**Hand-over after the site visit: tote-handling robot**

The customer runs an apparel warehouse where people still walk the aisles and pick whole totes. They want a mobile robot that takes totes from the racks by itself and carries several to the packing stations. We expect to build 1,000 a year.

**What stands there already**
- Aisles are 1,110 mm between rack faces, with racks on both sides. Crossings are 1,800 mm wide.
- Shelves run from 450 to 3,800 mm above the floor. Sprinkler pipes hang at 4.5 m.
- Totes are 600 x 400 x 290 mm and weigh up to 30 kg. They stand one deep, long side into the rack and 90 mm apart, with the near end up to 50 mm behind the rack face.
- The floor is sealed concrete, flat to 4 mm, with code labels for navigation.
- The 48 V docks have two sprung contacts, 285 and 325 mm above the floor.

**What it must do**
- Carry six full totes a trip and handle a seventh.
- Drive at 1.5 m/s or more, and go from lowest to highest shelf within 6 s.
- Work 6.5 hours on a charge, drawing 280 W on average.
- Weigh no more than 550 kg empty, for the goods lift.
- Stop before it reaches a person, to ISO 3691-4, with person detection to PL d.
- Live with lint and cardboard dust, indoors.

**Money**
- Works cost is to stay below 15,000 dollars, and tooling below 150,000 dollars in all.

**Our means**
- We are a mid-sized robot builder with machining, sheet metal, welding, coating and assembly.
- Regular suppliers do castings, forgings, mouldings, extrusions, formed plastics, stampings, springs, gears, rubber, printed parts and circuit boards.

---

**What the aisle decides**

I start with the aisle, because it rules out the simplest machine. A tote is 600 long. One tote on the handling device, one in store and a lifting frame between them make a vehicle of at least 1,400. That can't turn round in 1,110, so the vehicle stays in line with the aisle and the handling device turns instead: 90 degrees to either rack, and straight back to the store.

Six totes side by side in two stacks need 880 for the trays alone, and the device would have to shift sideways as well. One stack of six, at a pitch of 455, ends with its top tray floor at 3,051. So the store is a single tower.

The tote must pass from the device into that tower, and a single central mast would stand in its way. I use two columns with 680 between them. The extended arms are about 524 wide and pass through. A telescopic mast would travel lower, but the pipes hang at 4.5 m, so a fixed mast of 4,000 is allowed and saves a stage.

The base is 1,600 x 1,000 with round ends. The drive wheels sit at its middle, so it turns within its own 1,600 circle. A steered wheel at one end would swing the far end much wider.

**Getting hold of a tote**

Suction or a front grip depends on the tote's face. I reach past the tote on both sides and fold a finger behind it. From the pivot, the far end of the deepest tote lies at 555 + 50 + 600 = 1,205. A one-stage arm with that travel wouldn't fit in a fork that must turn between the racks. Two stages of 455 put the fingers' pulling faces at 1,284, and the closed fork sweeps a radius of 482. The trays' mouths are 495 from the pivot.

Between rack and fork floor the tote bridges up to 243 from the aisle's middle, and 298 with the base right over to one side. That is just under half its length, so the front of an evenly filled tote lands before it can tip. One that is heavier at either end can still fall into the aisle, so the fork floor needs a lip that slides out toward the rack first. Its stroke is to be worked out for the most uneven load, and its guides and drive for the room under the floor.

A 6 mm ridge across each tray's mouth keeps the totes aboard. Half a tote's weight on its 30 degree slope, at a friction of 0.25, needs 147 x tan 44° + 147 x 0.25 = 180 N. The reach motor gives 1.27 x 10 / 0.0191 x 0.85 = 565 N at the first stage. The second stage runs twice as far, so the fingers get half of that, about 280 N.

The fork turns on a crossed-roller ring and pulls itself round a fixed 160-tooth pulley with a 32-tooth pinion: 1.27 x 10 x 5 x 0.8 = 51 N m. The loaded fork has roughly 6 kg m² of inertia, so it reaches 90 degrees a second in about 0.2 s.

**Lifting 3.4 m in a few seconds**

A ball screw of this length whips at a few hundred rev/min, and at a 20 mm lead it would need 3,000 for 1 m/s. I use two steel-cord belts, one in each column, on one cross shaft. The shaft keeps the carriage level, and a single 1.8 kW motor costs less than two synchronised ones.

Carriage, fork and tote come to about 110 kg, or 1,080 N. The drive gives 4.8 x 15 / 0.0407 x 0.91 = 1,600 N at 1 m/s, and its 8 N m brake holds about 2,900 N.

The fork's pivot hangs 531 ahead of the belts. That moment of 573 N m goes into rollers 224 apart in height, about 1.3 kN on each loaded one at rest. Such rollers would dent aluminium, so hard stainless strips lie in grooves of the columns.

**Standing on the floor**

Six rigid wheels on a floor that is flat to 4 mm would leave a drive wheel in the air. Springing the casters would let the mast lean: 1 mm over their 1,180 wheelbase is 3.4 mm at the top. So four fixed-height casters set the plane, and each drive wheel hangs on a sprung rocker with about 8.6 mm of travel either way.

The spring gives 55 x 21 = 1,155 N. On arms of 122 and 165 that is 850 N at the tyre, and the drive's own weight makes it about 970. Each motor gives 2.4 x 15 x 0.92 = 33 N m, or 330 N at the tyre, which asks for a friction of 0.34. The wheel runs on its own bearings, so the reducer carries torque only.

**Making a thousand a year within the tool money**

Chassis and carriage are mostly laser-cut S235, welded in jigs. A casting of the chassis' size would need a large pattern and much machining. The columns are one 6063 extrusion with roller channel, screw ports and cable bore in it, so one die replaces long machining. Steel of the same section would weigh 2.9 times as much, high up. Each column comes in two lengths, joined at 2,392.

The fork's plates are laser-cut aluminium. Tote-carrying surfaces are stainless sheet, which needs no paint to wear off.

Injection tools for metre-wide covers would eat the tooling budget. I vacuum-form them from ABS. That asks for 3 degrees of draft, round edges and no undercuts, and a router cuts the openings. Injection moulding is left to small parts, such as the tray corners, twelve to a robot, and the tyres.

Motors, reducers, belts, bearings, scanners and battery are bought. The battery stores 48 x 50 = 2,400 Wh and sits low, at the rear.

**Cables, assembly and service**

One energy chain on each column feeds the carriage. The left one carries the 48 V supply and the network, the right one 24 V, CAN and the safe-torque-off lines. A slip ring in the hollow pivot passes both on, so nothing twists. Small chains feed the finger servos.

Some cables pass close to plate edges at the spars and battery tray. Left as cut, such an edge could chafe a 48 V lead, which can start a fire. So these edges are rounded to 2.5 on both faces. Ties and saddles hold the cables off the spars' edges. Over the tray's front edge the leads run free to the first fixings on the spars, so whether they stay clear of it on the move is to be tested.

The chassis is built first, with wheels, lift shaft and electronics. The mast is assembled lying down, raised and screwed down, its columns from below. The carriage runs in from the top before the head closes it. Fork, its harnesses and the covers follow. With the side cover off, a wheel comes out through a hatch with six screws, and the lift belts are tensioned from the head.

**Check against the brief**

- Aisle: met. The base is 1,000 wide, and the column stop buttons reach 488 from the centreline.
- Crossing: met, 1,600 against 1,800.
- Height: met. It is 4,003 over the screw heads, and 4,170 with a tote at the very top of the travel.
- Shelves: met, 400 to 3,860.
- Reach: missed for unevenly filled totes, which can't be taken safely until the fork floor has its lip. The fingers reach far enough, with 79 to spare from the aisle's middle, and 24 with the base right over to one side. The arms take about 62 of the 90 beside a tote.
- Six totes and a seventh: the layout has room for them, on six trays and the fork. The strength of trays, brackets and beams under full totes isn't shown, and must be worked out before release. Fully laden it weighs 690 kg, and the casters carry about 1.2 kN each on average. Where an uneven floor leaves one side on a single caster, it bears about 2.4 kN, against a 300 kg rating.
- Mass: 480 kg by estimate against 550, to be weighed.
- Speed: met, 1.8 m/s with the fork lowered.
- Lift time: met by calculation. 3,350 at 1 m/s takes 3.4 s, and about 4 s with starting and stopping, against 6.
- Floor: met for the drive wheels by the rockers' travel. Four rigid casters can still rock where the floor is out by 4 mm, so the mast's sway is to be tested.
- Dock: met, bars at 285 and 325.
- Running time: 280 x 6.5 = 1,820 Wh, 76% of the battery. The average draw is to be tested.
- Stopping: to be tested. The controlled stop takes 2 s and about 2 m. Brakes alone need an estimated 2.3 m, inside a 2.9 m scanner field. PL d is to be assessed. ISO 3691-4 is still open: it asks for 500 free on either side where people walk, and the aisle leaves 55. Limits on access or speed there must be settled with the customer.
- Dust: wheel bearings, lift gearbox and slewing ring are sealed, and the ball-rail blocks are wiped. To be tested.
- Cost and tooling: not costed. Both sums must be drawn up before release, against 15,000 and 150,000 dollars. Formed covers, one lift motor, laser-cut plate and bought drives serve them.

Some weak spots remain. The lift has one brake, in its motor. Either belt can hold the carriage, but nothing backs up that brake or the gearbox. So safe holding of a raised load is missed. A second brake, strong enough to catch a fall, must go on the lift shaft and close on overspeed. Its torque, its place beside the motor and its overspeed circuit are to be worked out. With the fork at the top, I estimate a margin against tipping in a stop of only 1.23, which needs a test. The safety controllers keep the wheels to 0.3 m/s unless the fork floor is below 520; that costs some time a trip. At this crawl even a dead stop can lift the robot's mass centre by only 0.3² / 19.6 = 0.005 m. I estimate that centre at 1.6 m up and 0.4 m inside the casters, so tipping takes √(1.6² + 0.4²) - 1.6 = 0.05 m. The wheel bearings rely on a spacer and a housing shoulder that match within hundredths, so both must be measured. The cable ducts on the mast hold by adhesive alone, and need screws unless an ageing test proves the bond.

The model that follows doesn't have the lip or the second brake yet. Both hold up its release.

design.py (build123d, millimetres) builds the pieces and their assembly, and ends with product, the parts list, where each made piece names the folder of its shop programs. Its other words: bodies: what moves as one, the first standing still; joins: how the copies of a body hold; joints: a tree, each at 0 in the pose drawn; stops: copies that meet at the end of a range; loops: pins that close a linkage; couples: gears, screws, belts and cables; rolls: how it runs on the floor; springs: their two ends; order: each copy with the way it comes from, and how far; show: about six seconds of the product at work; along: threaded on before the wire is fixed; carries: the load of its use; yearly: how many are made in a year; spec: the ratings, loads, sizes and flows of such a product; turn: leaves its place by turning; drives: what moves each axis; tools: tool points with their payload; harnesses: wires and cables with their ends, holds and runs, cut to length; tolerances: datums, sizes and fits that matter, by piece. Part 1 of 6:

FILE: design.py
"""X points to the fork end, Y left, Z up. Base and mast pieces have their origin on the floor between the drive wheels
fork pieces on the floor under the fork's pivot, and pieces that repeat on their own axis or seat."""
import math
from contextlib import contextmanager
from functools import cache
from typing import NamedTuple

from build123d import *


AHEAD, LEFT, UP = Vector(1, 0, 0), Vector(0, 1, 0), Vector(0, 0, 1)
SIDES = {"left": 1, "right": -1}
BOTH = (1, -1)
CUT, KEEP = Mode.SUBTRACT, Mode.INTERSECT

# ---------------------------------------------------------------- Standard sizes
PITCH = {3: 0.5, 4: 0.7, 5: 0.8, 6: 1, 8: 1.25, 10: 1.5, 12: 1.75}  # ISO 261 coarse
CLEARANCE = {3: 3.4, 4: 4.5, 5: 5.5, 6: 6.6, 8: 9, 10: 11, 12: 13.5}  # ISO 273 medium
PRESS = 0.02  # interference of the bearings' outer seats; bushes have twice as much
CAP_HEAD = {3: (5.5, 2.5), 4: (7, 3), 5: (8.5, 4), 6: (10, 5), 8: (13, 6), 10: (16, 8), 12: (18, 10)}  # ISO 4762: head, key
BUTTON_HEAD = {3: (5.7, 2), 4: (7.6, 2.5), 5: (9.5, 3), 6: (10.5, 4), 8: (14, 5), 10: (17.5, 6)}  # ISO 7380: head, key
SUNK_HEAD = 2.24  # ISO 10642, times the thread
HTD = {8: (5.2, 3.6, 2), 5: (3.2, 2.2, 1.5), 3: (1.9, 1.3, 0.75)}  # ISO 13050 by pitch: a gap's width, depth and root radius
KEYS = {14: (5, 2.3), 15: (5, 2.3), 22: (6, 2.8), 35: (10, 3.3)}  # DIN 6885 by shaft: width, depth in the hub

# ---------------------------------------------------------------- Base, outside
BASE_R, BASE_HALF, CORNER_R = 800, 500, 130
BUMPER_T, BUMPER_Z = 14, 85
BUMPER_RAIL_T, BUMPER_LEAD_D, BUMPER_LEAD_Z = 3, 9, 95
COVER_INSET, COVER_Z, WALL, DRAFT = 10, 112, 3, 3
SHELF_Z, DECK_Z, BRIM_Z, RAIL_Z, HOOD_Z = 138, 200, 205, 248, 400
SHELF_EDGE_R, COVER_EDGE_R, NOSE_CORNER_R, COVE_R, COVE_Y = 16, 20, 90, 5, 473
FRONT_STEP, REAR_STEP = 135, 95  # how far the bodywork stands back above each shelf
RAIL_Y, VALLEY_Y, COVER_LIP_Y = 365, 305, 275
HOOD_FOOT_Y, HOOD_TOP_Y = 262, 198
REAR_SEAM, FRONT_SEAM, SEAM = -310, 365, 1.5
LID_X, LID_HALF, LID_T = (-135, 380), 298, 1.5
FRONT_SCANNER_X, REAR_SCANNER_X = 708, -722
CHARGE_W, CHARGE_H, CHARGE_Z, CHARGE_X = 180, 100, 305, (-784, -759)
CHARGE_BAR, CHARGE_BAR_STEP, CHARGE_RECESS = (140, 20, 6), 20, 10
SIDE_PANEL, SIDE_PANEL_AT, SIDE_PANEL_TAB = (130, 68), (-388, 165), (7, 22)
SWITCH_PANEL, SWITCH_PANEL_AT = (140, 70), (-490, 365)
REAR_STOP_X, RESET_X, KEY_SWITCH_X, ISOLATOR_X = -525, -478, -445, -505
FRONT_STOP_AT, EYE_COVER, EYE_COVER_AT = (432, 436), (110, 26), (428, 391)
PANEL_T, PANEL_R, PAD_R, PANEL_HOLE = 2, 12, 8, 22.5  # holes for IEC 60947-5-1 buttons
KNOB_HOLE = 54  # over the isolator
FRONT_LENS_Z, REAR_LENS_Z, LENS_H, LENS_T, LENS_BEVEL, LAMP_D = (188, 214), 218, 21, 1.5, 14, 14
FRONT_LAMP_TURN, REAR_LAMP_TURN = 55, 55

# ---------------------------------------------------------------- Chassis
FLOOR_Z, FLOOR_TOP = 25, 35
BAY_END, BULKHEAD_T = 470, 8
SIDE_Y, SIDE_TOP, SIDE_END = (478, 486), 131, 540
HATCH_HALF, HATCH_GAP, HATCH_LUG_X, HATCH_LUG_T = 140, 0.5, (106, 166), 8
SPAR_Y, SPAR_TOP = (314, 324), 191
CABLE_EDGE_R = 2.5  # on plate edges that cables pass
SPAR_DIP_X, SPAR_DIP_Z = (-335, -150), 172  # room for the carriage while it compresses its buffers
END_DECK_Z = (105, 115)
MID_BULKHEAD_X, MID_BULKHEAD_TOP = -114, 150
DECK_BAR_X, DECK_BAR_W, DECK_SCREW_Y = (MID_BULKHEAD_X, FRONT_SEAM), 30, 287
SKIRT_R, SKIRT_ARC, SKIRT_T = 770, 29, 3
CASTER_X, CASTER_Y, CASTER_D, CASTER_TRAIL, CASTER_HOLES = 590, 405, 75, 28, 64
BATTERY_X, BATTERY_HALF, BATTERY_H, BATTERY_Z, BATTERY_TRAY_HALF = (-650, -415), 195, 150, 211, 440

# ---------------------------------------------------------------- Drive wheels and their springing
WHEEL_D, WHEEL_W, TRACK = 200, 50, 850
AXLE_Z = WHEEL_D / 2
ROCKER_Y, ROCKER_T = 366, 12  # the reducer's face; the wheel's stack is measured outward from it
ROCKER_MID = ROCKER_Y + ROCKER_T / 2
RIM_D, RIM_AT = 185, TRACK / 2 - WHEEL_W / 2 - ROCKER_Y
WHEEL_BEARING, WHEEL_BEARING_AT = (40, 62, 12), (18, 46)  # 6908
AXLE_SHOULDER_D, HOUSING_SHOULDER_D = 45, 57  # each touches one ring only
SPACER_Z, SPACER_MATCH = (WHEEL_BEARING_AT[0] + WHEEL_BEARING[2], WHEEL_BEARING_AT[1]), 0.02  # the spacer and the housing's shoulder are equally long
SPACER_BORE, SPACER_COLLAR_D, SPACER_COLLAR_W = WHEEL_BEARING[0] + 0.2, HOUSING_SHOULDER_D - 0.8, 5
AXLE_RELIEF = (30, 1.5)  # clear of the shoulder on the reducer's shaft, so that only its own bearings locate the axle
PIVOT, PIVOT_D, PIVOT_CHEEK_Y = (165, 75), 16, (434, 444)
BOSS_D, BOSS_L, BUSH_FLANGE = 36, 103, 3
SHOCK_L, SHOCK_TILT, SPRING_L, SPRING_FREE, SPRING_D, SPRING_WIRE, SPRING_COILS = 160, 7, 80, 101, 40, 6, 6
SPRING_RATE = 55  # N/mm: 970 N under each wheel, and still 835 N in a forward stop
WHEEL_BRAKE = 2  # N m: 300 N at the tyre, which rolls on down to a friction of 0.36, and lifts no caster with the fork at the top
TOGGLE_EYE, TOGGLE_L, TOGGLE_W = (310, 180), 45, 28
TOGGLE_PIVOT = (TOGGLE_EYE[0] + TOGGLE_L, TOGGLE_EYE[1])
PIN_D, CLEVIS_W, CLEVIS_GAP = 10, 29, 13
PIN_GRIP, PIN_END_PLAY = CLEVIS_W + 3.5, 0.3  # spare for the welded towers' place, lean, thickness and coat; shim rings fill what is left
TOGGLE_STOP, TOGGLE_LOCK = [(TOGGLE_EYE[0] + 32, TOGGLE_EYE[1] + s * (TOGGLE_W + PIN_D) / 2 + play) for s, play in ((-1, 0), (1, 0.3))]
RIM_GROOVES, RIM_GROOVE_W, RIM_GROOVE_D = (RIM_AT + 28, RIM_AT + 39), 5, RIM_D - 4
ROCKER_EAR = (TOGGLE_EYE[0] - SHOCK_L * math.cos(math.radians(SHOCK_TILT)), TOGGLE_EYE[1] + SHOCK_L * math.sin(math.radians(SHOCK_TILT)))
ROCKER_SWING, SHOCK_STROKE = 3, 6.5

# ---------------------------------------------------------------- Mast
HEIGHT, HEAD_Z, JOINT_Z = 4000, 3845, 2392
COLUMN_X, COLUMN_Y, COLUMN_WALL, COLUMN_TOP = (-320, -140), (340, 420), 5, 3972
COLUMN_MID = sum(COLUMN_Y) / 2
CHANNEL_X = (-264, -160)
TRACK_Y, TRACK_W, TRACK_T, TRACK_LIP, TRACK_PLAY, TRACK_END_PLAY = 351, 18, 1.5, 1.5, 0.3, 4  # steel strips in the channel's flanks
TRACK_SET_BACK, TRACK_BEVEL, TRACK_BEVEL_SLOPE = 0.2, 0.5, 12  # their ends at the mast's joint
CABLE_WAY, CABLE_WAY_D, CABLE_WAY_Z, CABLE_WAY_MOUTH = (-230, 414.5), 6.5, 200, 18  # a bore in the web for the stop button's cable
PORTS = [(-309, 351), (-309, 409), (-150, 351), (-150, 409)]  # screw ports for M10
BEAM_X, BEAM_Z, BEAM_PITCH, BEAMS, BEAM_W, BEAM_H = -292, 745, 455, 7, 30, 60
BEAM_LEVELS = [BEAM_Z + k * BEAM_PITCH for k in range(BEAMS)]
FOOT_T, FOOT_SLOPE, FOOT_HEEL, FOOT_FLANGE, FOOT_PLATE_TOP = 4, 13, -450, 92, 47
FOOT_BOLT_Z = (385, 420, 455, 490)
STRIP_T, SLEEVE_D, SLEEVE_HOLE = 10, 14, 14.5  # nut strips, and sleeves that keep the feet's screws from crushing the column
FOOT_SHIM_T, FOOT_PLATE_GAP = 1.5, 2  # each foot's room on its column
FOOT_Y, FOOT_STRIP_Z = (COLUMN_Y[0] - FOOT_SHIM_T, COLUMN_Y[1]), (FOOT_BOLT_Z[0] - 15, FOOT_BOLT_Z[-1] + 15)
STRIP_Y = FOOT_Y[0] - FOOT_T - STRIP_T
TIE_Z, TIE_W, TIE_WALL = 417, 30, 4
TIE_GAP, TIE_LUG_L, TIE_LUG_T, TIE_SLOT = 3.5, 45, 6, 6  # the tie floats in slots until both feet are tight
JOINT_PLATE_H, JOINT_PLATE_T = 114, 3
SPLICE_X, SPLICE = -286, (25, 60, 280)
GUIDE_X, GUIDE_Z, GUIDE_T = (-174, -124), (460, 2333), 2
STOP_BOX, STOP_BOX_AT, STOP_BOX_HOLES = (68, 104, 38), (-210, 1495), (24, 118)
HEAD_PLATE_TOP, HEAD_CAP_Y, HEAD_DRAFT, HEAD_PROUD = COLUMN_TOP + 10, 215, 1.5, 7.5
AERIAL_Y = 255
TRAY_X, TRAY_HALF, TRAY_RIM, TRAY_T = (-768, -140), 220, 32, 1.2
RIDGE_X, RIDGE_H, RIDGE_SLOPE, LEAD_IN_SLOPE = -158, 6, 30, 20  # across the tray's mouth
BRACKET_Y, BRACKET_L, BRACKET_T = 120, 400, 3
BEARER_Y, BEARER_TAB, BEARER_H, BEARER_T = 195, 30, 30, 3  # under the tray's mouth
TOTE, TOTE_X = (600, 400, 290), -456  # ISO 3394 footprint

# ---------------------------------------------------------------- Lift drive
LOW_PICK, TOP_PICK, RUN_OUT = -30, 3430, (5, 20)
LIFT_RANGE = (LOW_PICK - RUN_OUT[0], TOP_PICK + RUN_OUT[1])  # from buffer to buffer; they can give 23 and 27 before metal meets
LIMIT_PAST, SLOW_DOWN = 3, 120  # from 1 m/s, relay and brake need 95 downward and 70 upward
LIFT_X, LIFT_Z, IDLER_Z = -216, 115, 3885
LIFT_BELT_Y, LIFT_BELT_W, LIFT_BELT_T, BELT_SQUEEZE = 385, 30, 2.2, 0.15
LIFT_TEETH, LIFT_PULLEY_D = 32, 80  # HTD 8M
LIFT_BOX_Y, LIFT_BOX_W, LIFT_BOX_H, LIFT_MOTOR_OFFSET = 116, 100, 132, 100  # the gearbox rides on the shaft
MOTOR_PLATE_Y, TORQUE_ARM, TORQUE_BUSH, TORQUE_PIN_L = (170, 180), 195, (16, 32, 22), 30
LIFT_SHAFT_D, LIFT_SHAFT_HALF, LIFT_KEY_L, GEARBOX_KEY_L, LIFT_KEY_DEPTH = 35, 404, 32, 100, 5  # 1600 N on each pulley tilts it by 0.2 degrees
LIFT_KEY_Y, GEARBOX_KEY_Y = LIFT_BELT_Y - 11, LIFT_BOX_Y - 16
LIFT_KEY_SEATS = [(LIFT_KEY_Y, LIFT_KEY_L), (GEARBOX_KEY_Y, GEARBOX_KEY_L), (-LIFT_KEY_Y, LIFT_KEY_L)]
LIFT_HUB_D, LIFT_BEARING_HOLES, LIFT_BEARING_T = 60, 130, 16
YOKE_GAP, YOKE_W, YOKE_T, YOKE_R, YOKE_Z = 38, 70, 4, 6, (-18, 66)
LIFT_BUFFER_Y, HEAD_BUFFER_AT = 200, (-236, 324)
SLACK_SENSOR_AT, GLAND_AT = (LIFT_X, 58), (-254, 159)

# ---------------------------------------------------------------- Carriage
CARRIAGE_Y, CARRIAGE_Z, CARRIAGE_EDGE = (324, 336), (230, 495), -157
SHOULDER_X, SHOULDER_Z = -206, 472  # meets the head buffer
LIMIT_AT, LIMIT_BRACKET_T, LIMIT_SLOT = (-278, 326), 2, 8  # the lift's switches look at the plates' rear edges from the side
LIMIT_Z, SLOW_DOWN_Z = [(CARRIAGE_Z[0] + LOW_PICK - past, SHOULDER_Z + TOP_PICK + past) for past in (LIMIT_PAST, -SLOW_DOWN)]
TUBE_X, TUBE_Z = (-130, -70), (265, 345)
ROLLER_D, ROLLER_W, ROLLER_SHANK, ROLLER_PLAY = 40, 12, 16, 0.05
ROLLER_X = [x + s * (TRACK_T + ROLLER_D / 2 + ROLLER_PLAY) for x, s in zip(CHANNEL_X, BOTH)]
ROLLER_AXES = [(x, z) for x, top in zip(ROLLER_X, (SHOULDER_Z, CARRIAGE_Z[1])) for z in (CARRIAGE_Z[0] + 20, top - 21)]
SIDE_ROLLER_W, SIDE_ROLLER_Z, SIDE_ROLLER_SHANK, SIDE_ROLLER_LAND = 11, (370, 438), 7, 10
CLAMP_Z, CLAMP_L, CLAMP_HALF, CLAMP_NECK, CLAMP_NECK_W = 305, 130, 25, 58, 18
ARM_T, SEAT_Z, SEAT_HALF = 8, (305, 315), 140
ARM_Y = SEAT_HALF + ARM_T / 2
SEAT_STOCK, SEAT_X, FIXTURE_D, FIXTURE_HOLES = 2, -200, 8.5, [(x, s * 104) for x in (-360, -240) for s in (1, -1)]
CHAIN_X, CHAIN_Y, CHAIN_END_Z, CHAIN_FIX_Z, CHAIN_LOOP_Z = (-128, -24), 398, 385, 2285, 335
CHAIN_W, CHAIN_T, CHAIN_PITCH, CHAIN_CLAMP_Z, CHAIN_BUNDLE = 36, 18, 25, 46, 10
DUCT_Y, DUCT_Z = 351, (262, 2335)

# ---------------------------------------------------------------- Fork; x from its pivot
FORK_X, TURN_RANGE, STAGE = 355, 90, 455
SHROUD_X, SHROUD_HALF, SHROUD_Z, SHROUD_R, SHROUD_SEAM_Y = (-385, 395), 290, (350, 605), 115, 180
GROOVE_Z, GROOVE_DEPTH, SLOT_X, BACK_X = (416, 540), 5, 187, 256
PLATE_Z, MOUTH_X = (352, 360), -380
PAN_Z, PAN_HALF, PAN_T, LEAD_IN_L = 430, 205, 2, 18
RING, RING_INNER_PCD, RING_OUTER_PCD = (90, 210, 25), 112, 187  # crossed-roller ring RU148, twelve holes in each ring
TURN_TEETH, TURN_PULLEY_D, TURN_PINION_TEETH, TURN_PINION_D = 160, 253.5, 32, 49.8  # HTD 5M
TURN_MOTOR_X, TURN_BELT_Z, TURN_STOP_R, TURN_TAKE_UP, TURN_FLANGE_D = 332, 323, 175, 6, 258
NIP_X, NIP_HALF, NIP_Z = (240, 372), 70, 318
SLIP_RING_D, SLIP_RING_Z, SLIP_RING_PCD, SLIP_RING_FLATS, SLIP_RING_FACE, RING_STAY_T = 56, (264, 406), 68, 40, -16, 3  # in the hollow pivot
BELT_W, BELT_T, TOOTH_GAP, TOOTH_DEPTH = 15, 1.7, *HTD[5][:2]  # HTD 5M
INNER_Y, MIDDLE_Y, WALL_Y = (219, 225), (241, 249), (265, 275)
MIDDLE_MID = sum(MIDDLE_Y) / 2
INNER_X, INNER_Z, MIDDLE_X, MIDDLE_Z = (-374, 308), (466, 598), (-365, 310), (470, 568)
SLIDE_Z, SLIDE_PITCH, WALL_BLOCK_X, ARM_BLOCK_X, BLOCK_HOLES = 545, 80, (-330, -180), (125, 275), 25  # MGN15
REACH_X, REACH_Z, REACH_IDLER_X, REACH_MOTOR_Y = 280, 394, -290, 130
REACH_TEETH, REACH_PULLEY_D, REACH_SHAFT_D, REACH_SHAFT_HALF, REACH_KEY_L = 24, 37, 15, 272, 20
REACH_KEY_Y = (MIDDLE_MID - 9, REACH_MOTOR_Y, 9 - MIDDLE_MID)
REACH_KEY_SEATS = [(y, REACH_KEY_L) for y in REACH_KEY_Y]
LEG_X, LEG_W, SHOE_T = 225, 40, 6
SHOE_Z = REACH_Z + REACH_PULLEY_D / 2 + BELT_T
DOUBLER_X, DOUBLER_Z, DOUBLER_TEETH, DOUBLER_D, DOUBLER_W, DOUBLER_T = (-352, 297.5), 572, 22, 20.2, 9, 1.2  # HTD 3M
SLIDER_X, SLIDER_W, SLIDER_H, SLIDER_SLOTS, SLIDER_TAKE_UP = (-10, 60), 12, 10, (22, 36, 50), 5  # from the idler inward
WALL_ANCHOR_X, ARM_ANCHOR_X, ANCHOR_Z, ANCHOR_TOP, ANCHOR_L, ANCHOR_HOLES = -300, 200, 588, 14, 44, 30
ANCHOR_T = WALL_Y[0] - MIDDLE_MID - DOUBLER_D / 2 - DOUBLER_T
FINGER_Y, FINGER_Z, FINGER_L, FINGER_T = 236, 488, 100, 8
SERVO_X, HORN_W, HORN_SLOT = -334, 7, 4
ARM_CHAIN_L, ARM_CHAIN_Z, ARM_CHAIN_Y, LEAD_WINDOW_X, LEAD_TIE_STEP, FINGER_LEAD_D = 268, (478, 516), 12, 20, 45, 3.4
ARM_CHAIN_TAIL = 25  # the moving leg with the arms in; at full reach two links are still spare
ARM_END_X, WALL_END_X = [LEAD_WINDOW_X + s * (LEAD_TIE_STEP + ARM_CHAIN_L - ARM_CHAIN_TAIL - 12) for s in BOTH]  # the small chains' end brackets
PUSH_X, PUSH_Z, PUSH_T = 243, (472, 522), 5

# ---------------------------------------------------------------- Electrics
GEAR_PLATE_Z, BUS_T, CUBE_FUSE_H = (43, 48), 5, 12
BASE_DRIVERS = {"left": (270, 125), "lift": (225, 0), "right": (270, -125)}
FORK_DRIVERS = {"turn": (20, -135), "reach": (-170, 135)}
DRIVER = (120, 76, 32)
BUS_X, BUS_HALF, BUS_TOP, BUS_WAYS = {"plus": 385, "minus": 430}, 140, 76, {"right": -70, "converter": -105, "lift": -15, "fork": 30, "left": 68, "battery": 105}
CONTACTOR_AT, CONVERTER_AT, COMPUTER_AT = (410, 232), (400, -240), (200, 240)
SAFETY_BOARD, SAFETY_BOARD_AT = (200, 110), (190, -240)
FORK_BOARD, FORK_BOARD_AT = (140, 100), (-220, -110)
BOARD_T, BOARD_RISE, BOARD_MARGIN = 1.6, 8, 5
FUSE_AT, TURN_HOME_X, SENSOR_D = (-372, 130), -150, 12
ISOLATOR_AT, ISOLATOR_H, ISOLATOR_STUDS, ISOLATOR_FEET = (ISOLATOR_X, SWITCH_PANEL_AT[1]), 14, [(0, -87), (0, -59)], [(-38, -80), (20, 38)]
TIE_MOUNT_H, SADDLE_T = 6, 3
SPAR_SADDLES, DECK_SADDLE = [(-136, 174), (-72, 177), (72, 177), (300, 172)], (-190, 28)


# ================================================================ Sketch and feature helpers
def outline(*corners):
    """A closed sketch through corners (u, v) or (u, v, radius)."""
    with BuildSketch(mode=Mode.PRIVATE) as sketch:
        Polygon(*[corner[:2] for corner in corners], align=None)
        for radius in sorted({corner[2] for corner in corners if len(corner) > 2}):
            fillet([sketch.vertices().sort_by_distance((*c[:2], 0))[0] for c in corners if c[2:] == (radius,)], radius)
    return sketch.sketch


def mirrored(*half):
    """Corners of one half, followed by their mirror images about u = 0."""
    return [*half, *[(-corner[0], *corner[1:]) for corner in reversed(half)]]


def panel(u0, u1, v0, v1, radius=0):
    """A rectangle between limits, with round corners."""
    with BuildSketch(mode=Mode.PRIVATE) as sketch:
        with Locations(((u0 + u1) / 2, (v0 + v1) / 2)):
            if radius:
                RectangleRounded(abs(u1 - u0), abs(v1 - v0), radius)
            else:
                Rectangle(abs(u1 - u0), abs(v1 - v0))
    return sketch.sketch


def pad(width, height, radius=0, at=(0, 0)):
    """A rectangle about its middle."""
    return panel(at[0] - width / 2, at[0] + width / 2, at[1] - height / 2, at[1] + height / 2, radius)


def discs(d, *centres):
    with BuildSketch(mode=Mode.PRIVATE) as sketch:
        with Locations(*(centres or [(0, 0)])):
            Circle(d / 2)
    return sketch.sketch


def hexagon(across_flats):
    with BuildSketch(mode=Mode.PRIVATE) as sketch:
        RegularPolygon(across_flats / 2, 6, major_radius=False)
    return sketch.sketch


def folded(t, radius, *corners):
    """The section of bent sheet: one face runs through the corners, and the metal lies to its left."""
    points = [Vector(*corner) for corner in corners]
    lefts = [UP.cross(b - a).normalized() for a, b in zip(points, points[1:])]
    near, far = [], []
    for point, before, after in zip(points, [lefts[0], *lefts], [*lefts, lefts[-1]]):
        other = point + (before + after) * (t / (1 + before.dot(after)))
        turn = before.cross(after).Z
        radii = [(), ()] if abs(turn) < 1e-9 else [(radius + t,), (radius,)][::1 if turn > 0 else -1]
        near.append((point.X, point.Y, *radii[0]))
        far.append((other.X, other.Y, *radii[1]))
    return outline(*near, *reversed(far))


def belt_loop(d0, d1, span, t):
    """A belt round a wheel at the origin and one at (span, 0); its teeth are left out."""
    lean = math.asin((d0 - d1) / 2 / span)
    with BuildSketch(mode=Mode.PRIVATE) as sketch:
        for r0, r1, mode in ((d0 / 2 + t, d1 / 2 + t, Mode.ADD), (d0 / 2, d1 / 2, CUT)):
            a, b = [(x + r * math.sin(lean), r * math.cos(lean)) for x, r in ((0, r0), (span, r1))]
            with BuildLine():
                Line(a, b)
                ThreePointArc(b, (span + r1, 0), (b[0], -b[1]))
                Line((b[0], -b[1]), (a[0], -a[1]))
                ThreePointArc((a[0], -a[1]), (-r0, 0), a)
            make_face(mode=mode)
    return sketch.sketch


def along_x(sketch, start, end, mode=Mode.ADD):
    """Extrudes a (y, z) sketch."""
    extrude(Plane.YZ.offset(min(start, end)) * sketch, abs(end - start), dir=AHEAD, mode=mode)


def along_y(sketch, start, end, mode=Mode.ADD):
    """Extrudes an (x, z) sketch."""
    extrude(Plane.XZ.offset(-min(start, end)) * sketch, abs(end - start), dir=LEFT, mode=mode)


def along_z(sketch, start, end, mode=Mode.ADD):
    """Extrudes an (x, y) sketch."""
    extrude(Plane.XY.offset(min(start, end)) * sketch, abs(end - start), dir=UP, mode=mode)


def turned(*corners, mode=Mode.ADD):
    """Revolves (diameter, z) corners about Z."""
    revolve(Plane.XZ * outline(*[(corner[0] / 2, *corner[1:]) for corner in corners]), Axis.Z, mode=mode)


def keyway(d, start, end):
    """A hub's DIN 6885 keyway, toward +x."""
    width, depth = KEYS[d]
    along_z(panel(0, d / 2 + depth, -width / 2, width / 2), start, end, CUT)


def tooth_gaps(pitch, count, width):
    """A row of gaps for a timing belt that runs along x."""
    with BuildSketch(mode=Mode.PRIVATE) as sketch:
        with GridLocations(pitch, 1, count, 1):
            SlotCenterToCenter(width, HTD[pitch][0], rotation=90)
    return sketch.sketch


def cut_gaps(gaps, pitch, floor, rise=0):
    """Sinks them into a plane, and through the lands that rise beside it."""
    _, depth, radius = HTD[pitch]
    with BuildPart(mode=Mode.PRIVATE) as cutter:
        along_z(gaps, -depth, rise)
        fillet(cutter.edges().group_by(Axis.Z)[0], radius)
    add(floor.location * cutter.part, mode=CUT)


def polar(radius, angle, about=(0, 0)):
    return about[0] + radius * math.cos(math.radians(angle)), about[1] + radius * math.sin(math.radians(angle))


def circle_of(pcd, count, start=0, about=(0, 0)):
    return [polar(pcd / 2, start + 360 * k / count, about) for k in range(count)]


def corners_of(width, height, about=(0, 0)):
    return [(about[0] + i * width / 2, about[1] + j * height / 2) for i in BOTH for j in BOTH]


def facing(at, way, x_dir=None):
    """The place whose z axis points that way."""
    way = Vector(way)
    return Plane(origin=at, z_dir=way, x_dir=x_dir or (AHEAD if abs(way.X) < 1e-9 else UP.cross(way))).location


class Screws(NamedTuple):
    """A pattern of like screws: seats are where the heads bear, out is the way the heads point."""
    kind: str
    d: int
    length: int
    out: Vector
    seats: list

    def places(self):
        return [facing(seat, self.out) for seat in self.seats]

    def side(self, s):
        """The pattern as drawn (1), or mirrored to the right side (-1)."""
        return self._replace(out=Vector(self.out.X, s * self.out.Y, self.out.Z), seats=[(x, s * y, z) for x, y, z in self.seats])


def drilled(screws, *corners):
    with BuildPart(mode=Mode.PRIVATE) as cutter:
        turned((0, corners[0][1]), *corners)
    with Locations(*screws.places()):
        add(cutter.part, mode=CUT)


def clear(*patterns):
    """Clearance holes."""
    for screws in patterns:
        d, head, end = CLEARANCE[screws.d], SUNK_HEAD * screws.d, -screws.length
        mouth = [(head, 0), (d, (d - head) / 2)] if screws.kind == "Countersunk" else [(d, 0.5)]
        drilled(screws, *mouth, (d, end), (0, end))


def tap(*patterns, past=8):
    """Tapped through holes."""
    for screws in patterns:
        drilled(screws, (screws.d, 0), (screws.d, -screws.length - past), (0, -screws.length - past))


def tap_blind(*patterns):
    """Blind holes: the thread runs two pitches past the screw's tip, the drill three more."""
    for screws in patterns:
        pitch = PITCH[screws.d]
        core, thread = round(screws.d - pitch + 0.01, 1), -screws.length - 2 * pitch
        drilled(screws, (screws.d, 0), (screws.d, thread), (core, thread), (core, thread - 3 * pitch), (0, thread - 3 * pitch - 0.3 * core))


def cover_y(z):
    """Half the covers' width at a height."""
    return BASE_HALF - COVER_INSET - (z - COVER_Z) * math.tan(math.radians(DRAFT))


def level(z, spots):
    return [(x, y, z) for x, y in spots]


def upright(y, spots):
    return [(x, y, z) for x, z in spots]


def pairs(*spots):
    """Each (x, y) on the left and on the right."""
    return [(x, s * y) for x, y in spots for s in BOTH]


# ================================================================ Screw patterns; those of one side are drawn on the left
# Base
CASTER_AXES = pairs((CASTER_X, CASTER_Y), (-CASTER_X, CASTER_Y))
CASTER_SCREWS = Screws("Cap", 8, 18, UP, level(END_DECK_Z[1], [c for at in CASTER_AXES for c in corners_of(CASTER_HOLES, CASTER_HOLES, at)]))
HATCH_SCREW_X = 122
HATCH_SCREWS = Screws("Countersunk", 8, 16, LEFT, upright(SIDE_Y[1], [(s * HATCH_SCREW_X, (FLOOR_TOP + SIDE_TOP) / 2 + dz) for s in BOTH for dz in (-32, 0, 32)]))
REDUCER_SCREWS = Screws("Cap", 6, 30, UP, level(22, circle_of(100, 4, 45)))
WHEEL_SCREWS = Screws("Cap", 8, 22, UP, level(RIM_AT + WHEEL_W, circle_of(62, 6, 30)))
LIFT_BEARING_SCREWS = Screws("Cap", 12, 25, -LEFT, upright(SPAR_Y[0] - LIFT_BEARING_T, circle_of(LIFT_BEARING_HOLES, 2, 0, (LIFT_X, LIFT_Z))))
DECK_BAR_SCREWS = Screws("Countersunk", 5, 16, UP, level(DECK_Z - WALL, pairs((0, sum(SPAR_Y) / 2))))
LID_SCREWS = Screws("Button", 5, 10, UP, level(DECK_Z + LID_T, pairs(*[(x - 8, DECK_SCREW_Y) for x in DECK_BAR_X])))
HEM_Z, HEM_LUG_X, HEM_LUG_T = 122, -535, 10
SIDE_COVER_SCREWS, APRON_SCREWS, NOSE_SCREWS = [
    Screws("Button", 5, 10, LEFT, [(x, cover_y(HEM_Z - 4.5), HEM_Z) for x in row])
    for row in ((REAR_SEAM + 14, FRONT_SEAM - 14), (REAR_SEAM - 14, HEM_LUG_X), (FRONT_SEAM + 14,))]
SHELF_POSTS = pairs((668, 325))
SHELF_SCREWS = Screws("Button", 5, 10, UP, level(SHELF_Z, SHELF_POSTS))
BATTERY_POSTS = pairs((-490, 250), (-600, 250))
BATTERY_TRAY_SCREWS = Screws("Cap", 8, 18, UP, level(BATTERY_Z, BATTERY_POSTS))
BATTERY_SCREWS = Screws("Cap", 6, 10, UP, level(BATTERY_Z + 3, pairs((BATTERY_X[0] + 20, BATTERY_HALF + 14), (BATTERY_X[1] - 20, BATTERY_HALF + 14))))
HOOD_POSTS = pairs((-625, 330), (-372, 300))
HOOD_SCREWS = Screws("Button", 5, 10, UP, level(RAIL_Z, HOOD_POSTS))
SCANNER_FEET = pairs((0, 41))
SCANNER_SCREWS = Screws("Cap", 5, 12, UP, level(4, SCANNER_FEET))
CHARGE_FOOT_SCREWS = Screws("Cap", 6, 10, UP, level(BATTERY_Z + 3, pairs((CHARGE_X[1] + 30, 60))))
CHARGE_BLOCK_SCREWS = Screws("Cap", 5, 16, AHEAD, [(CHARGE_X[1] + 3, y, z) for y, z in corners_of(160, 70, (0, CHARGE_Z))])
CHARGE_POSTS, WASHER_T = corners_of(100, 2 * CHARGE_BAR_STEP, (0, CHARGE_Z)), 1.6
CHARGE_BAR_SCREWS = Screws("Cap", 6, 10, AHEAD, [(CHARGE_X[1] + WASHER_T + (y < 0), y, z) for y, z in CHARGE_POSTS])  # lugs lie under the right heads
FUSE_SCREWS = Screws("Cap", 4, 8, UP, level(BATTERY_Z + 4, circle_of(100, 2, 90, FUSE_AT)))
ISOLATOR_SCREWS = Screws("Cap", 4, 10, UP, level(BATTERY_Z + 4, [(ISOLATOR_AT[0] + x, ISOLATOR_AT[1] + y) for x, y in ISOLATOR_FEET]))
STRAP_SCREWS = Screws("Button", 6, 12, -UP, [(-80, 0, FLOOR_Z - 2)])
# Electronics plate
GEAR_PLATE_POSTS = pairs((80, 170), (448, 288))
GEAR_PLATE_SCREWS = Screws("Button", 5, 10, UP, level(GEAR_PLATE_Z[1], GEAR_PLATE_POSTS))
DRIVER_FEET, CONTACTOR_FEET = corners_of(DRIVER[0] - 20, DRIVER[1] + 12)[::3], circle_of(72, 2)
CONVERTER_FEET, COMPUTER_FEET = circle_of(88, 2), corners_of(164, 80)
UNIT_SCREWS = Screws("Cap", 4, 8, UP, [(x + u, y + v, GEAR_PLATE_Z[1] + 4) for (x, y), feet in (
    *[(at, DRIVER_FEET) for at in BASE_DRIVERS.values()], (CONTACTOR_AT, CONTACTOR_FEET), (CONVERTER_AT, CONVERTER_FEET), (COMPUTER_AT, COMPUTER_FEET))
    for u, v in feet])
FUSED_WAYS = {axis: (BUS_X["plus"], BUS_WAYS[axis]) for axis in (*BASE_DRIVERS, "fork")}
BUS_SCREWS = Screws("Cap", 6, 8, UP, level(BUS_TOP + 1, [(x, y) for x in BUS_X.values() for y in BUS_WAYS.values() if (x, y) not in FUSED_WAYS.values()]))  # a lug lies under each head
CUBE_FUSE_SCREWS = Screws("Cap", 6, 20, UP, level(BUS_TOP + CUBE_FUSE_H + 3, FUSED_WAYS.values()))
BUS_POSTS = pairs(*[(x, BUS_HALF - 10) for x in BUS_X.values()])
SAFETY_BOARD_HOLES, FORK_BOARD_HOLES = [corners_of(w - 2 * BOARD_MARGIN, h - 2 * BOARD_MARGIN) + pairs((0, h / 2 - BOARD_MARGIN)) for w, h in (SAFETY_BOARD, FORK_BOARD)]
FLOOR_CAMERA_SCREWS = Screws("Cap", 4, 12, UP, level(FLOOR_TOP + 4, circle_of(84, 2)))
# Mast
COLUMN_SCREWS = Screws("Countersunk", 10, 35, -UP, level(FLOOR_Z, PORTS[1:]))  # a dowel stands in the first port
HEAD_SCREWS = Screws("Button", 10, 35, UP, level(HEAD_PLATE_TOP, PORTS))
FOOT_PLATE_SCREWS = Screws("Cap", 10, 22, UP, level(FOOT_PLATE_TOP, [(x, 450) for x in (-440, -340, -240)]))
FOOT_SCREWS = Screws("Cap", 8, 100, LEFT, [(BEAM_X, COLUMN_Y[1] + FOOT_T, z) for z in FOOT_BOLT_Z])
TIE_SCREWS = Screws("Cap", 8, 50, UP, level(TIE_Z + TIE_W / 2, pairs((BEAM_X, STRIP_Y - TIE_LUG_L / 2))))
LIMIT_SCREWS = Screws("Button", 4, 8, -LEFT, [(LIMIT_AT[0] - 12, COLUMN_Y[0] - LIMIT_BRACKET_T, s * 10) for s in BOTH])
BEAM_SLOT_Z = (-BEAM_H / 4, BEAM_H / 4)
LOWER_BEAM_SCREWS, UPPER_BEAM_SCREWS = [
    Screws("Cap", 8, 25, LEFT, [(BEAM_X, COLUMN_Y[0] + COLUMN_WALL, z + dz) for z in BEAM_LEVELS if (z > JOINT_Z) == upper for dz in BEAM_SLOT_Z])
    for upper in (False, True)]
LOWER_SPLICE_SCREWS, UPPER_SPLICE_SCREWS = [Screws("Button", 8, 20, -LEFT, [(SPLICE_X, COLUMN_Y[0], JOINT_Z + s * dz) for dz in (25, 70, 115)]) for s in (-1, 1)]
JOINT_PLATE_SCREWS = Screws("Button", 5, 8, LEFT, upright(COLUMN_Y[1] + JOINT_PLATE_T, corners_of(84, 92, (sum(CHANNEL_X) / 2, JOINT_Z))))
GUIDE_SCREWS = Screws("Button", 4, 6, LEFT, [(GUIDE_X[0] + 8, COLUMN_Y[1] + GUIDE_T, z) for z in range(500, 2300, 440)])
STOP_BOX_SCREWS = Screws("Cap", 4, 8, LEFT, upright(COLUMN_Y[1] + 3, corners_of(*STOP_BOX_HOLES, STOP_BOX_AT)))
CHAIN_FIX_SCREWS = Screws("Button", 3, 8, AHEAD, [(COLUMN_X[1] + 3, CHAIN_Y, CHAIN_FIX_Z + dz) for dz in (60, 72)])
MAST_APRON_SCREWS = Screws("Button", 4, 6, AHEAD, [(BEAM_X + TIE_W / 2 + LID_T, y, TIE_Z) for y in (-190, -150, 150, 190)])
BRACKET_SCREWS = Screws("Button", 6, 10, -AHEAD, [(-BEAM_W / 2 - BRACKET_T, BRACKET_Y + 16, z) for z in BEAM_SLOT_Z])
BEARER_SCREWS = Screws("Button", 6, 10, AHEAD, level(BEAM_SLOT_Z[1], pairs((BEAM_W / 2 + BEARER_T, BEARER_Y + 16))))
TRAY_CORNER_AT = (TRAY_X[0] - BEAM_X + 11, TRAY_HALF - 11)
TENSION_HOLES = circle_of(44, 2)
TENSION_SCREWS = Screws("Cap", 8, 45, UP, [(LIFT_X + x, LIFT_BELT_Y, HEAD_PLATE_TOP) for x, _ in TENSION_HOLES])
HEAD_CAP_POSTS, HEAD_COVER_POSTS = [(-285, 300), (-175, 300)], pairs((-285, 170), (-175, 170))
HEAD_CAP_SCREWS = Screws("Button", 5, 10, UP, level(HEIGHT, HEAD_CAP_POSTS))
CAP_SLEEVE_L = 4
CAP_SIDE_SCREWS = Screws("Button", 4, 12, LEFT, upright(COLUMN_Y[1] + CAP_SLEEVE_L + WALL + 0.2, [(sum(COLUMN_X) / 2 + s * 60, HEAD_Z + 15) for s in BOTH]))
HEAD_COVER_SCREWS = Screws("Button", 5, 10, UP, level(HEIGHT - WALL + LID_T, HEAD_COVER_POSTS))
HEAD_LAMP_AT = (sum(COLUMN_X) / 2, 270)
HEAD_LAMP_SCREWS = Screws("Cap", 4, 16, UP, level(HEAD_PLATE_TOP, circle_of(60, 2, 0, HEAD_LAMP_AT)))
# Carriage
STRAND_X = LIFT_X + LIFT_PULLEY_D / 2
CLAMP_X, CLAMP_FACE = STRAND_X - 10, STRAND_X + LIFT_BELT_T - BELT_SQUEEZE
CLAMP_BLOCK_SCREWS = Screws("Cap", 8, 25, -LEFT, [(CLAMP_X, CARRIAGE_Y[0], CLAMP_Z + dz) for dz in (-18, 18)])
CLAMP_PLATE_SCREWS = Screws("Button", 5, 20, AHEAD, [(CLAMP_FACE + 6, LIFT_BELT_Y + dy, CLAMP_Z + dz) for dy in (-19, 19) for dz in (-48, -16, 16, 48)])
CHAIN_BRACKET_SCREWS = Screws("Button", 6, 12, LEFT, [(x, CARRIAGE_Y[1] + 3, 315) for x in (-112, -88)])
CHAIN_END_SCREWS = Screws("Button", 3, 6, -AHEAD, [(CHAIN_X[1] + 9, CHAIN_Y, CHAIN_END_Z + dz) for dz in (60, 72)])
# Fork
RING_SCREWS = Screws("Cap", 8, 25, UP, level(SEAT_Z[1] + 16, circle_of(RING_OUTER_PCD, 12, 15)))
HUB_SCREWS = Screws("Cap", 8, 35, UP, level(PLATE_Z[1], circle_of(RING_INNER_PCD, 12, 15)))
TURN_PULLEY_SCREWS = Screws("Cap", 6, 30, UP, level(TURN_BELT_Z + BELT_W, circle_of(228, 6, 30)))
SLIP_RING_SCREWS = Screws("Cap", 4, 12, UP, level(PLATE_Z[1] + 4, circle_of(SLIP_RING_PCD, 4, 45)))
RING_STAY_SCREWS = Screws("Button", 5, 10, -UP, level(SEAT_Z[0] - RING_STAY_T, pairs((0, 84))))
BELT_BLOCK_SCREWS = Screws("Cap", 6, 20, -UP, level(SEAT_Z[0], [(-138, 0), (-162, 0)]))
NIP_SCREWS = Screws("Button", 4, 8, -UP, level(PLATE_Z[0] - LID_T, pairs((NIP_X[0] + 15, NIP_HALF + 12), (NIP_X[1] - 15, NIP_HALF + 12))))
TURN_BUFFERS = pairs(polar(TURN_STOP_R, 81))
TURN_MOTOR_SCREWS = Screws("Cap", 5, 16, -UP, level(PLATE_Z[0], circle_of(70, 4, 45, (TURN_MOTOR_X, 0))))
REACH_MOTOR_SCREWS = Screws("Cap", 5, 16, -UP, level(PLATE_Z[0], corners_of(46, 46, (REACH_X, REACH_MOTOR_Y))))
WALL_SCREWS = Screws("Countersunk", 5, 20, -UP, level(PLATE_Z[0], [(x, sum(WALL_Y) / 2) for x in range(-360, 241, 120)]))
WALL_BLOCK_SCREWS = Screws("Cap", 3, 14, LEFT, upright(WALL_Y[1], [c for x in WALL_BLOCK_X for c in corners_of(BLOCK_HOLES, BLOCK_HOLES, (x, SLIDE_Z))]))
ARM_BLOCK_SCREWS = Screws("Countersunk", 3, 10, -LEFT, upright(INNER_Y[0], [c for x in ARM_BLOCK_X for c in corners_of(BLOCK_HOLES, BLOCK_HOLES, (x, SLIDE_Z))]))
RAIL_X, RAIL_HOLES = sum(MIDDLE_X) / 2, [k * SLIDE_PITCH + 8 for k in range(-4, 5)]
OUTER_RAIL_SCREWS, INNER_RAIL_SCREWS = [Screws("Cap", 3, 12, LEFT * s, [(RAIL_X + s * x, MIDDLE_MID + s * 9.5, SLIDE_Z) for x in RAIL_HOLES]) for s in BOTH]
ARM_CHAIN_SCREWS = [Screws("Button", 3, 6, LEFT * -s, [(LEAD_WINDOW_X + s * (LEAD_TIE_STEP + 20), MIDDLE_MID - s * 6, ARM_CHAIN_Z[1] - 10)]) for s in BOTH]
ARM_END_SCREWS = Screws("Button", 3, 8, UP, level(3, [(-12, 0), (-20, 0)]))
SLIDER_SCREWS = Screws("Button", 4, 20, UP, level(MIDDLE_Z[1], [(x + s * dx, MIDDLE_MID) for x, s in zip(DOUBLER_X, BOTH) for dx in SLIDER_SLOTS]))
SADDLE_SCREW = Screws("Button", 4, 12, UP, [(0, 0, SADDLE_T)])
SHOE_SCREWS = Screws("Countersunk", 4, 16, -UP, level(0, circle_of(22, 2)))
SHOE_CLAMP_SCREWS = Screws("Cap", 3, 12, UP, level(SHOE_T, corners_of(30, 21)))
REACH_BUFFER_D = 16
REACH_BUFFERS = [(LEG_X + (LEG_W + REACH_BUFFER_D) / 2, 448), (LEG_X - (LEG_W + REACH_BUFFER_D) / 2 - STAGE, 448)]
ANCHOR_SCREWS = Screws("Cap", 3, 20, UP, level(ANCHOR_TOP, circle_of(ANCHOR_HOLES, 2)))
FINGER_BLOCK_SCREWS = Screws("Countersunk", 4, 16, -LEFT, [(INNER_X[0] + 9, INNER_Y[0], FINGER_Z + dz) for dz in (15, 30)])
SERVO_SCREWS = Screws("Cap", 3, 8, AHEAD, [(SERVO_X + 2.5, y, z) for y, z in corners_of(10, 49, (FINGER_Y, FINGER_Z + 10))])
PUSH_BAR_SCREWS = Screws("Button", 5, 10, -LEFT, [(PUSH_X + 26, INNER_Y[0] - PUSH_T, z) for z in (PUSH_Z[0] + 10, PUSH_Z[1] - 10)])
PAN_SCREWS = Screws("Button", 4, 8, UP, level(PLATE_Z[1] + PAN_T, pairs(*[(x, PAN_HALF + 15) for x in (-348, -70, 170)])))
SHROUD_POSTS = [(x, z) for x in (-365, 235) for z in GROOVE_Z]
SHROUD_SCREWS = Screws("Button", 4, 8, LEFT, upright(SHROUD_HALF - GROOVE_DEPTH, SHROUD_POSTS))
STAY_X, STAY_Y, STAY_T, STAY_W = 376, 120, 5, 50
STAY_SCREWS = Screws("Cap", 4, 12, -UP, level(PLATE_Z[0], [(STAY_X - 20, 0), (STAY_X - 40, 0)]))
BACK_COVER_SCREWS = Screws("Button", 4, 8, UP, level(SHROUD_Z[1], [(STAY_X - 20, 0), (STAY_X - 85, 0)]))
FORK_CAMERA_X, TOTE_SENSOR_AT = -358, (-90, 452)
FORK_UNIT_SCREWS = Screws("Cap", 4, 12, UP, level(PLATE_Z[1] + 4, [(x + u, y + v) for x, y in FORK_DRIVERS.values() for u, v in DRIVER_FEET] + pairs((FORK_CAMERA_X, 52))))


def shifted(screws, by):
    return screws._replace(seats=[tuple(Vector(seat) + Vector(by)) for seat in screws.seats])

# ================================================================ Base covers: vacuum-formed ABS
# Each skin is a solid; w is how far it lies inside the outer face, so that skin(WALL) is also the forming tool.
SKIN_Z = 90


def plan(inset, corner=CORNER_R, back=0):
    """The base from above: the turning circle, moved back along x, between the two sides."""
    with BuildSketch(mode=Mode.PRIVATE) as sketch:
        with Locations((-back, 0)):
            Circle(BASE_R - inset)
        Rectangle(4 * BASE_R, 2 * (BASE_HALF - inset), mode=KEEP)
        fillet([v for v in sketch.vertices() if abs(v.Y) > 1], corner - inset)
    return sketch.sketch


def drafted_plan(w, top, corner=CORNER_R, back=0):
    extrude(Plane.XY.offset(SKIN_Z) * plan(BASE_HALF - cover_y(SKIN_Z) + w, corner, back), top - SKIN_Z, taper=DRAFT)


def top_rim(part):
    """The edges where a skin's top meets its walls."""
    edges = [edge for face in part.faces() if abs(face.normal_at().X) < 1e-6 and face.normal_at().Z > 0.2 for edge in face.edges()]
    return [edge for edge in edges if sum(edge.is_same(other) for other in edges) == 1]


@cache
def shelf_skin(w):
    with BuildPart(mode=Mode.PRIVATE) as skin:
        drafted_plan(w, SHELF_Z - w)
        fillet(top_rim(skin), SHELF_EDGE_R - w)
    return skin.part


@cache
def deck_skin(w):
    """Two raised rails over the wheels, with the deck sunk between them."""
    with BuildPart(mode=Mode.PRIVATE) as skin:
        drafted_plan(w, RAIL_Z + 10, NOSE_CORNER_R + COVER_INSET, FRONT_STEP)
        section = mirrored((520, 0), (520, RAIL_Z - w), (RAIL_Y + 0.35 * w, RAIL_Z - w, 30 - w), (VALLEY_Y + 0.35 * w, DECK_Z - w, 12 + w))
        along_x(outline(*section), -1000, 1000, KEEP)
        fillet(top_rim(skin), COVER_EDGE_R - w)
    return skin.part


def cove(w, back):
    """The blend between a shelf and the wall behind it; it runs out toward the sides."""
    z = SHELF_Z - w
    with BuildPart(mode=Mode.PRIVATE) as blend:
        drafted_plan(w + 0.1, DECK_Z, NOSE_CORNER_R + COVER_INSET, back)
        along_z(pad(2000, 1200), SKIN_Z, z - 0.1)
        fillet(blend.faces().filter_by(Plane.XY).sort_by(Axis.Z)[1].inner_wires()[0].edges(), COVE_R + w)
        along_x(outline(*mirrored((COVE_Y - w / 2, z - 1), (COVE_Y - w / 2 - 36, z + 9))), FRONT_SEAM, BASE_R - back + 5, KEEP)
        along_z(plan(25), 0, DECK_Z, KEEP)
    return blend.part


@cache
def nose_skin(w):
    with BuildPart(mode=Mode.PRIVATE) as skin:
        add(deck_skin(w))
        add(shelf_skin(w))
        add(cove(w, FRONT_STEP))
        along_z(panel(FRONT_SEAM - 30 - w, 900, -600, 600), 0, 500, KEEP)
    return skin.part


@cache
def apron_skin(w):
    """Drawn toward +x; it is fitted turned round."""
    with BuildPart(mode=Mode.PRIVATE) as skin:
        drafted_plan(w, BRIM_Z + 25 - w, NOSE_CORNER_R + COVER_INSET, REAR_STEP)
        fillet(top_rim(skin), SHELF_EDGE_R - w)
        add(shelf_skin(w))
        add(cove(w, REAR_STEP))
        along_z(panel(-REAR_SEAM - 30 - w, 900, -600, 600), 0, 500, KEEP)
    return skin.part


@cache
def hood_skin(w):
    with BuildPart(mode=Mode.PRIVATE) as skin:
        drafted_plan(w, HOOD_Z + 10)
        section = mirrored((520, 0), (520, RAIL_Z - w), (HOOD_FOOT_Y - 0.66 * w, RAIL_Z - w, 30 + w), (HOOD_TOP_Y - 0.66 * w, HOOD_Z - w, 30 - w))
        along_x(outline(*section), -1000, 1000, KEEP)
        fillet(top_rim(skin), COVER_EDGE_R - w)
    return skin.part


def shell(skin, x, y, z, outer=0, inner=WALL):
    """The sheet between two skins, trimmed to limits."""
    add(skin(outer))
    along_z(panel(*x, *y), *z, KEEP)
    add(skin(inner), mode=CUT)


def corner_place(z, turn, corner, back):
    """A place on the covers' front left corner, its z axis pointing out."""
    centre = (math.sqrt((BASE_R - corner) ** 2 - (BASE_HALF - corner) ** 2) - back, BASE_HALF - corner)
    return Vector(*polar(cover_y(z) - centre[1], turn, centre), z), Vector(*polar(1, turn), 0)


def front_lamp_place(z, s):
    at, out = corner_place(z, FRONT_LAMP_TURN, NOSE_CORNER_R + COVER_INSET, FRONT_STEP)
    return facing((at.X, s * at.Y, z), (out.X, s * out.Y, math.tan(math.radians(DRAFT))))


def rear_lamp_place(s):
    at, out = corner_place(REAR_LENS_Z, REAR_LAMP_TURN, CORNER_R, 0)
    return facing((-at.X, s * at.Y, at.Z), (-out.X, s * out.Y, math.tan(math.radians(DRAFT))))


FRONT_SCANNER_WINDOW = pad(76, 104, 14, (FRONT_SCANNER_X, 0))
REAR_SCANNER_WINDOW = panel(600, 38 - REAR_SCANNER_X, -75, 75, 14)
COLUMN_WINDOW = outline((-400, 200), (LID_X[0], 200), (LID_X[0], VALLEY_Y + 7), (TUBE_X[1] + 16, VALLEY_Y + 7, 10), (TUBE_X[1] + 16, COLUMN_Y[0] + 2, 10),
                        (COLUMN_X[1] + 20, COLUMN_Y[0] + 2), (COLUMN_X[1] + 20, COLUMN_Y[1] + 6, 10), (-400, COLUMN_Y[1] + 6))
FOOT_WINDOWS = [pad(216, 96, 10, (-300, s * COLUMN_MID)) for s in BOTH]
CHARGE_WINDOW = pad(CHARGE_W + 3, CHARGE_H + 3, 9, (0, CHARGE_Z))


def make_front_cover():
    with BuildPart() as part:
        shell(nose_skin, (FRONT_SEAM + SEAM, 900), (-600, 600), (COVER_Z, 500))
        along_z(FRONT_SCANNER_WINDOW, COVER_Z, DECK_Z, CUT)
        along_z(discs(PANEL_HOLE, FRONT_STOP_AT), RAIL_Z - 10, RAIL_Z + 1, CUT)
        with Locations(*[front_lamp_place(z, s) for z in FRONT_LENS_Z for s in BOTH]):
            Cylinder(LAMP_D / 2, 12, mode=CUT)
        clear(NOSE_SCREWS, NOSE_SCREWS.side(-1), SHELF_SCREWS)
    return part.part


def make_rear_apron():
    """The shelf and the back wall of the rear scanner's slot; it parts from the hood at the brim."""
    with BuildPart() as part:
        shell(apron_skin, (SEAM - REAR_SEAM, 900), (-600, 600), (COVER_Z, BRIM_Z - 0.5))
        along_z(REAR_SCANNER_WINDOW, COVER_Z, RAIL_Z, CUT)
        hem = APRON_SCREWS._replace(seats=[(-x, y, z) for x, y, z in APRON_SCREWS.seats])
        clear(hem, hem.side(-1), SHELF_SCREWS)
    return part.part


SWITCH_HOLES, SWITCH_HOLE_D = {1: (ISOLATOR_X,), -1: (REAR_STOP_X, RESET_X, KEY_SWITCH_X)}, {1: KNOB_HOLE, -1: PANEL_HOLE}


def make_hood():
    with BuildPart() as part:
        shell(hood_skin, (-900, REAR_SEAM - SEAM), (-600, 600), (BRIM_Z, 500))
        for window in FOOT_WINDOWS:
            along_z(window, BRIM_Z, HOOD_Z, CUT)
        along_x(CHARGE_WINDOW, -BASE_R, CHARGE_X[1], CUT)
        for s in BOTH:
            along_z(discs(SWITCH_HOLE_D[s], *[(x, s * SWITCH_PANEL_AT[1]) for x in SWITCH_HOLES[s]]), BRIM_Z, HOOD_Z, CUT)
        with Locations(*[rear_lamp_place(s) for s in BOTH]):
            Cylinder(LAMP_D / 2, 12, mode=CUT)
        clear(HOOD_SCREWS)
    return part.part


def other_hand(piece):
    """The mirror image of a left piece."""
    with BuildPart() as part:
        mirror(piece, Plane.XZ)
    return part.part


@cache
def make_left_side_cover():
    with BuildPart() as part:
        shell(deck_skin, (REAR_SEAM, FRONT_SEAM), (COVER_LIP_Y, 600), (COVER_Z, 500))
        along_z(COLUMN_WINDOW, COVER_Z, HOOD_Z, CUT)
        clear(SIDE_COVER_SCREWS, LID_SCREWS)
    return part.part


def make_right_side_cover():
    return other_hand(make_left_side_cover())


FRONT_LENS_BOX = ((455, 900), (385, 600))
REAR_LENS_BOX = ((-900, -560), (330, 600))


@cache
def lens_bevel(end, inward, z, up):
    """The corner that is trimmed off one end of a lens."""
    edge = z + up * (LENS_H / 2 + 1)
    return outline((end - inward, edge), (end + inward * (LENS_BEVEL + 1), edge), (end - inward, edge - up * (LENS_BEVEL + 2)))


def front_lens(z, up):
    with BuildPart() as part:
        shell(deck_skin, *FRONT_LENS_BOX, (z - LENS_H / 2, z + LENS_H / 2), -LENS_T, 0)
        along_y(lens_bevel(FRONT_LENS_BOX[0][0], 1, z, up), *FRONT_LENS_BOX[1], CUT)
        along_x(lens_bevel(FRONT_LENS_BOX[1][0], 1, z, up), *FRONT_LENS_BOX[0], CUT)
    return part.part


def make_left_lower_lens():
    return front_lens(FRONT_LENS_Z[0], -1)


def make_left_upper_lens():
    return front_lens(FRONT_LENS_Z[1], 1)


def make_right_lower_lens():
    return other_hand(make_left_lower_lens())


def make_right_upper_lens():
    return other_hand(make_left_upper_lens())


@cache
def make_left_rear_lens():
    with BuildPart() as part:
        shell(hood_skin, *REAR_LENS_BOX, (REAR_LENS_Z - LENS_H / 2, REAR_LENS_Z + LENS_H / 2), -LENS_T, 0)
        along_y(lens_bevel(REAR_LENS_BOX[0][1], -1, REAR_LENS_Z, -1), *REAR_LENS_BOX[1], CUT)
    return part.part


def make_right_rear_lens():
    return other_hand(make_left_rear_lens())


def side_panel_corners():
    """With the finger tab on its front edge."""
    (w, h), (tab, wide) = [size / 2 for size in SIDE_PANEL], SIDE_PANEL_TAB
    half = [(w + tab, wide / 2, 4), (w, wide / 2, 2), (w, h, PAD_R), (-w, h, PAD_R)]
    return [*half, *[(x, -y, r) for x, y, r in reversed(half)]]


def make_side_panel():
    with BuildPart() as part:
        along_z(outline(*side_panel_corners()), 0, PANEL_T)
    return part.part


def switch_panel(s):
    with BuildPart() as part:
        along_z(pad(*SWITCH_PANEL, PANEL_R), 0, PANEL_T)
        along_z(discs(SWITCH_HOLE_D[s], *[(x - SWITCH_PANEL_AT[0], 0) for x in SWITCH_HOLES[s]]), 0, PANEL_T, CUT)
    return part.part


def make_button_panel():
    return switch_panel(-1)


def make_isolator_panel():
    return switch_panel(1)


def make_rail_pad():
    with BuildPart() as part:
        along_z(pad(*EYE_COVER, PAD_R), 0, PANEL_T)
    return part.part


def make_deck_lid():
    with BuildPart() as part:
        along_z(panel(*LID_X, -LID_HALF, LID_HALF, 8), DECK_Z, DECK_Z + LID_T)
        along_z(discs(32, *pairs((MID_BULKHEAD_X, LIFT_BUFFER_Y))), DECK_Z, DECK_Z + LID_T, CUT)
        clear(LID_SCREWS)
    return part.part


def make_mast_apron():
    """The sloping sheet over the lift drive, between the columns."""
    face = BEAM_X + TIE_W / 2
    with BuildPart() as part:
        along_y(folded(LID_T, 2, (face, TIE_Z + 13), (face, 378), (-190, DECK_Z), (LID_X[0] - 1, DECK_Z)), -LID_HALF, LID_HALF)
        along_x(outline(*mirrored((LID_HALF, 190), (LID_HALF, 225), (235, 368), (235, 440))), -400, 0, KEEP)
        clear(MAST_APRON_SCREWS)
    return part.part


def make_bumper():
    with BuildPart() as part:
        along_z(plan(0), BUMPER_Z, COVER_Z)
        fillet(part.edges().filter_by(Axis.Z, reverse=True), 11)
        along_z(plan(BUMPER_T), BUMPER_Z, COVER_Z, CUT)
        along_z(panel(345, 900, -600, 600), 0, 200, KEEP)
    return part.part


CHARGE_POCKETS = [pad(CHARGE_BAR[0] + 8, CHARGE_BAR[1] + 8, 6.5, (0, CHARGE_Z + s * CHARGE_BAR_STEP)) for s in BOTH]


def make_charging_block():
    with BuildPart() as part:
        along_x(pad(CHARGE_W, CHARGE_H, 8, (0, CHARGE_Z)), *CHARGE_X)
        for recess in CHARGE_POCKETS:
            along_x(recess, CHARGE_X[0], CHARGE_X[0] + CHARGE_RECESS, CUT)
        along_x(discs(12.5, *CHARGE_POSTS), *CHARGE_X, CUT)  # the bars' terminal posts
        tap_blind(CHARGE_BLOCK_SCREWS)
    return part.part


def make_charging_bar():
    length, height, t = CHARGE_BAR
    with BuildPart() as part:
        along_y(panel(-t, 0, -height / 2, height / 2), -length / 2, length / 2)
        along_x(discs(6, *circle_of(100, 2)), -t, 0, CUT)
    return part.part
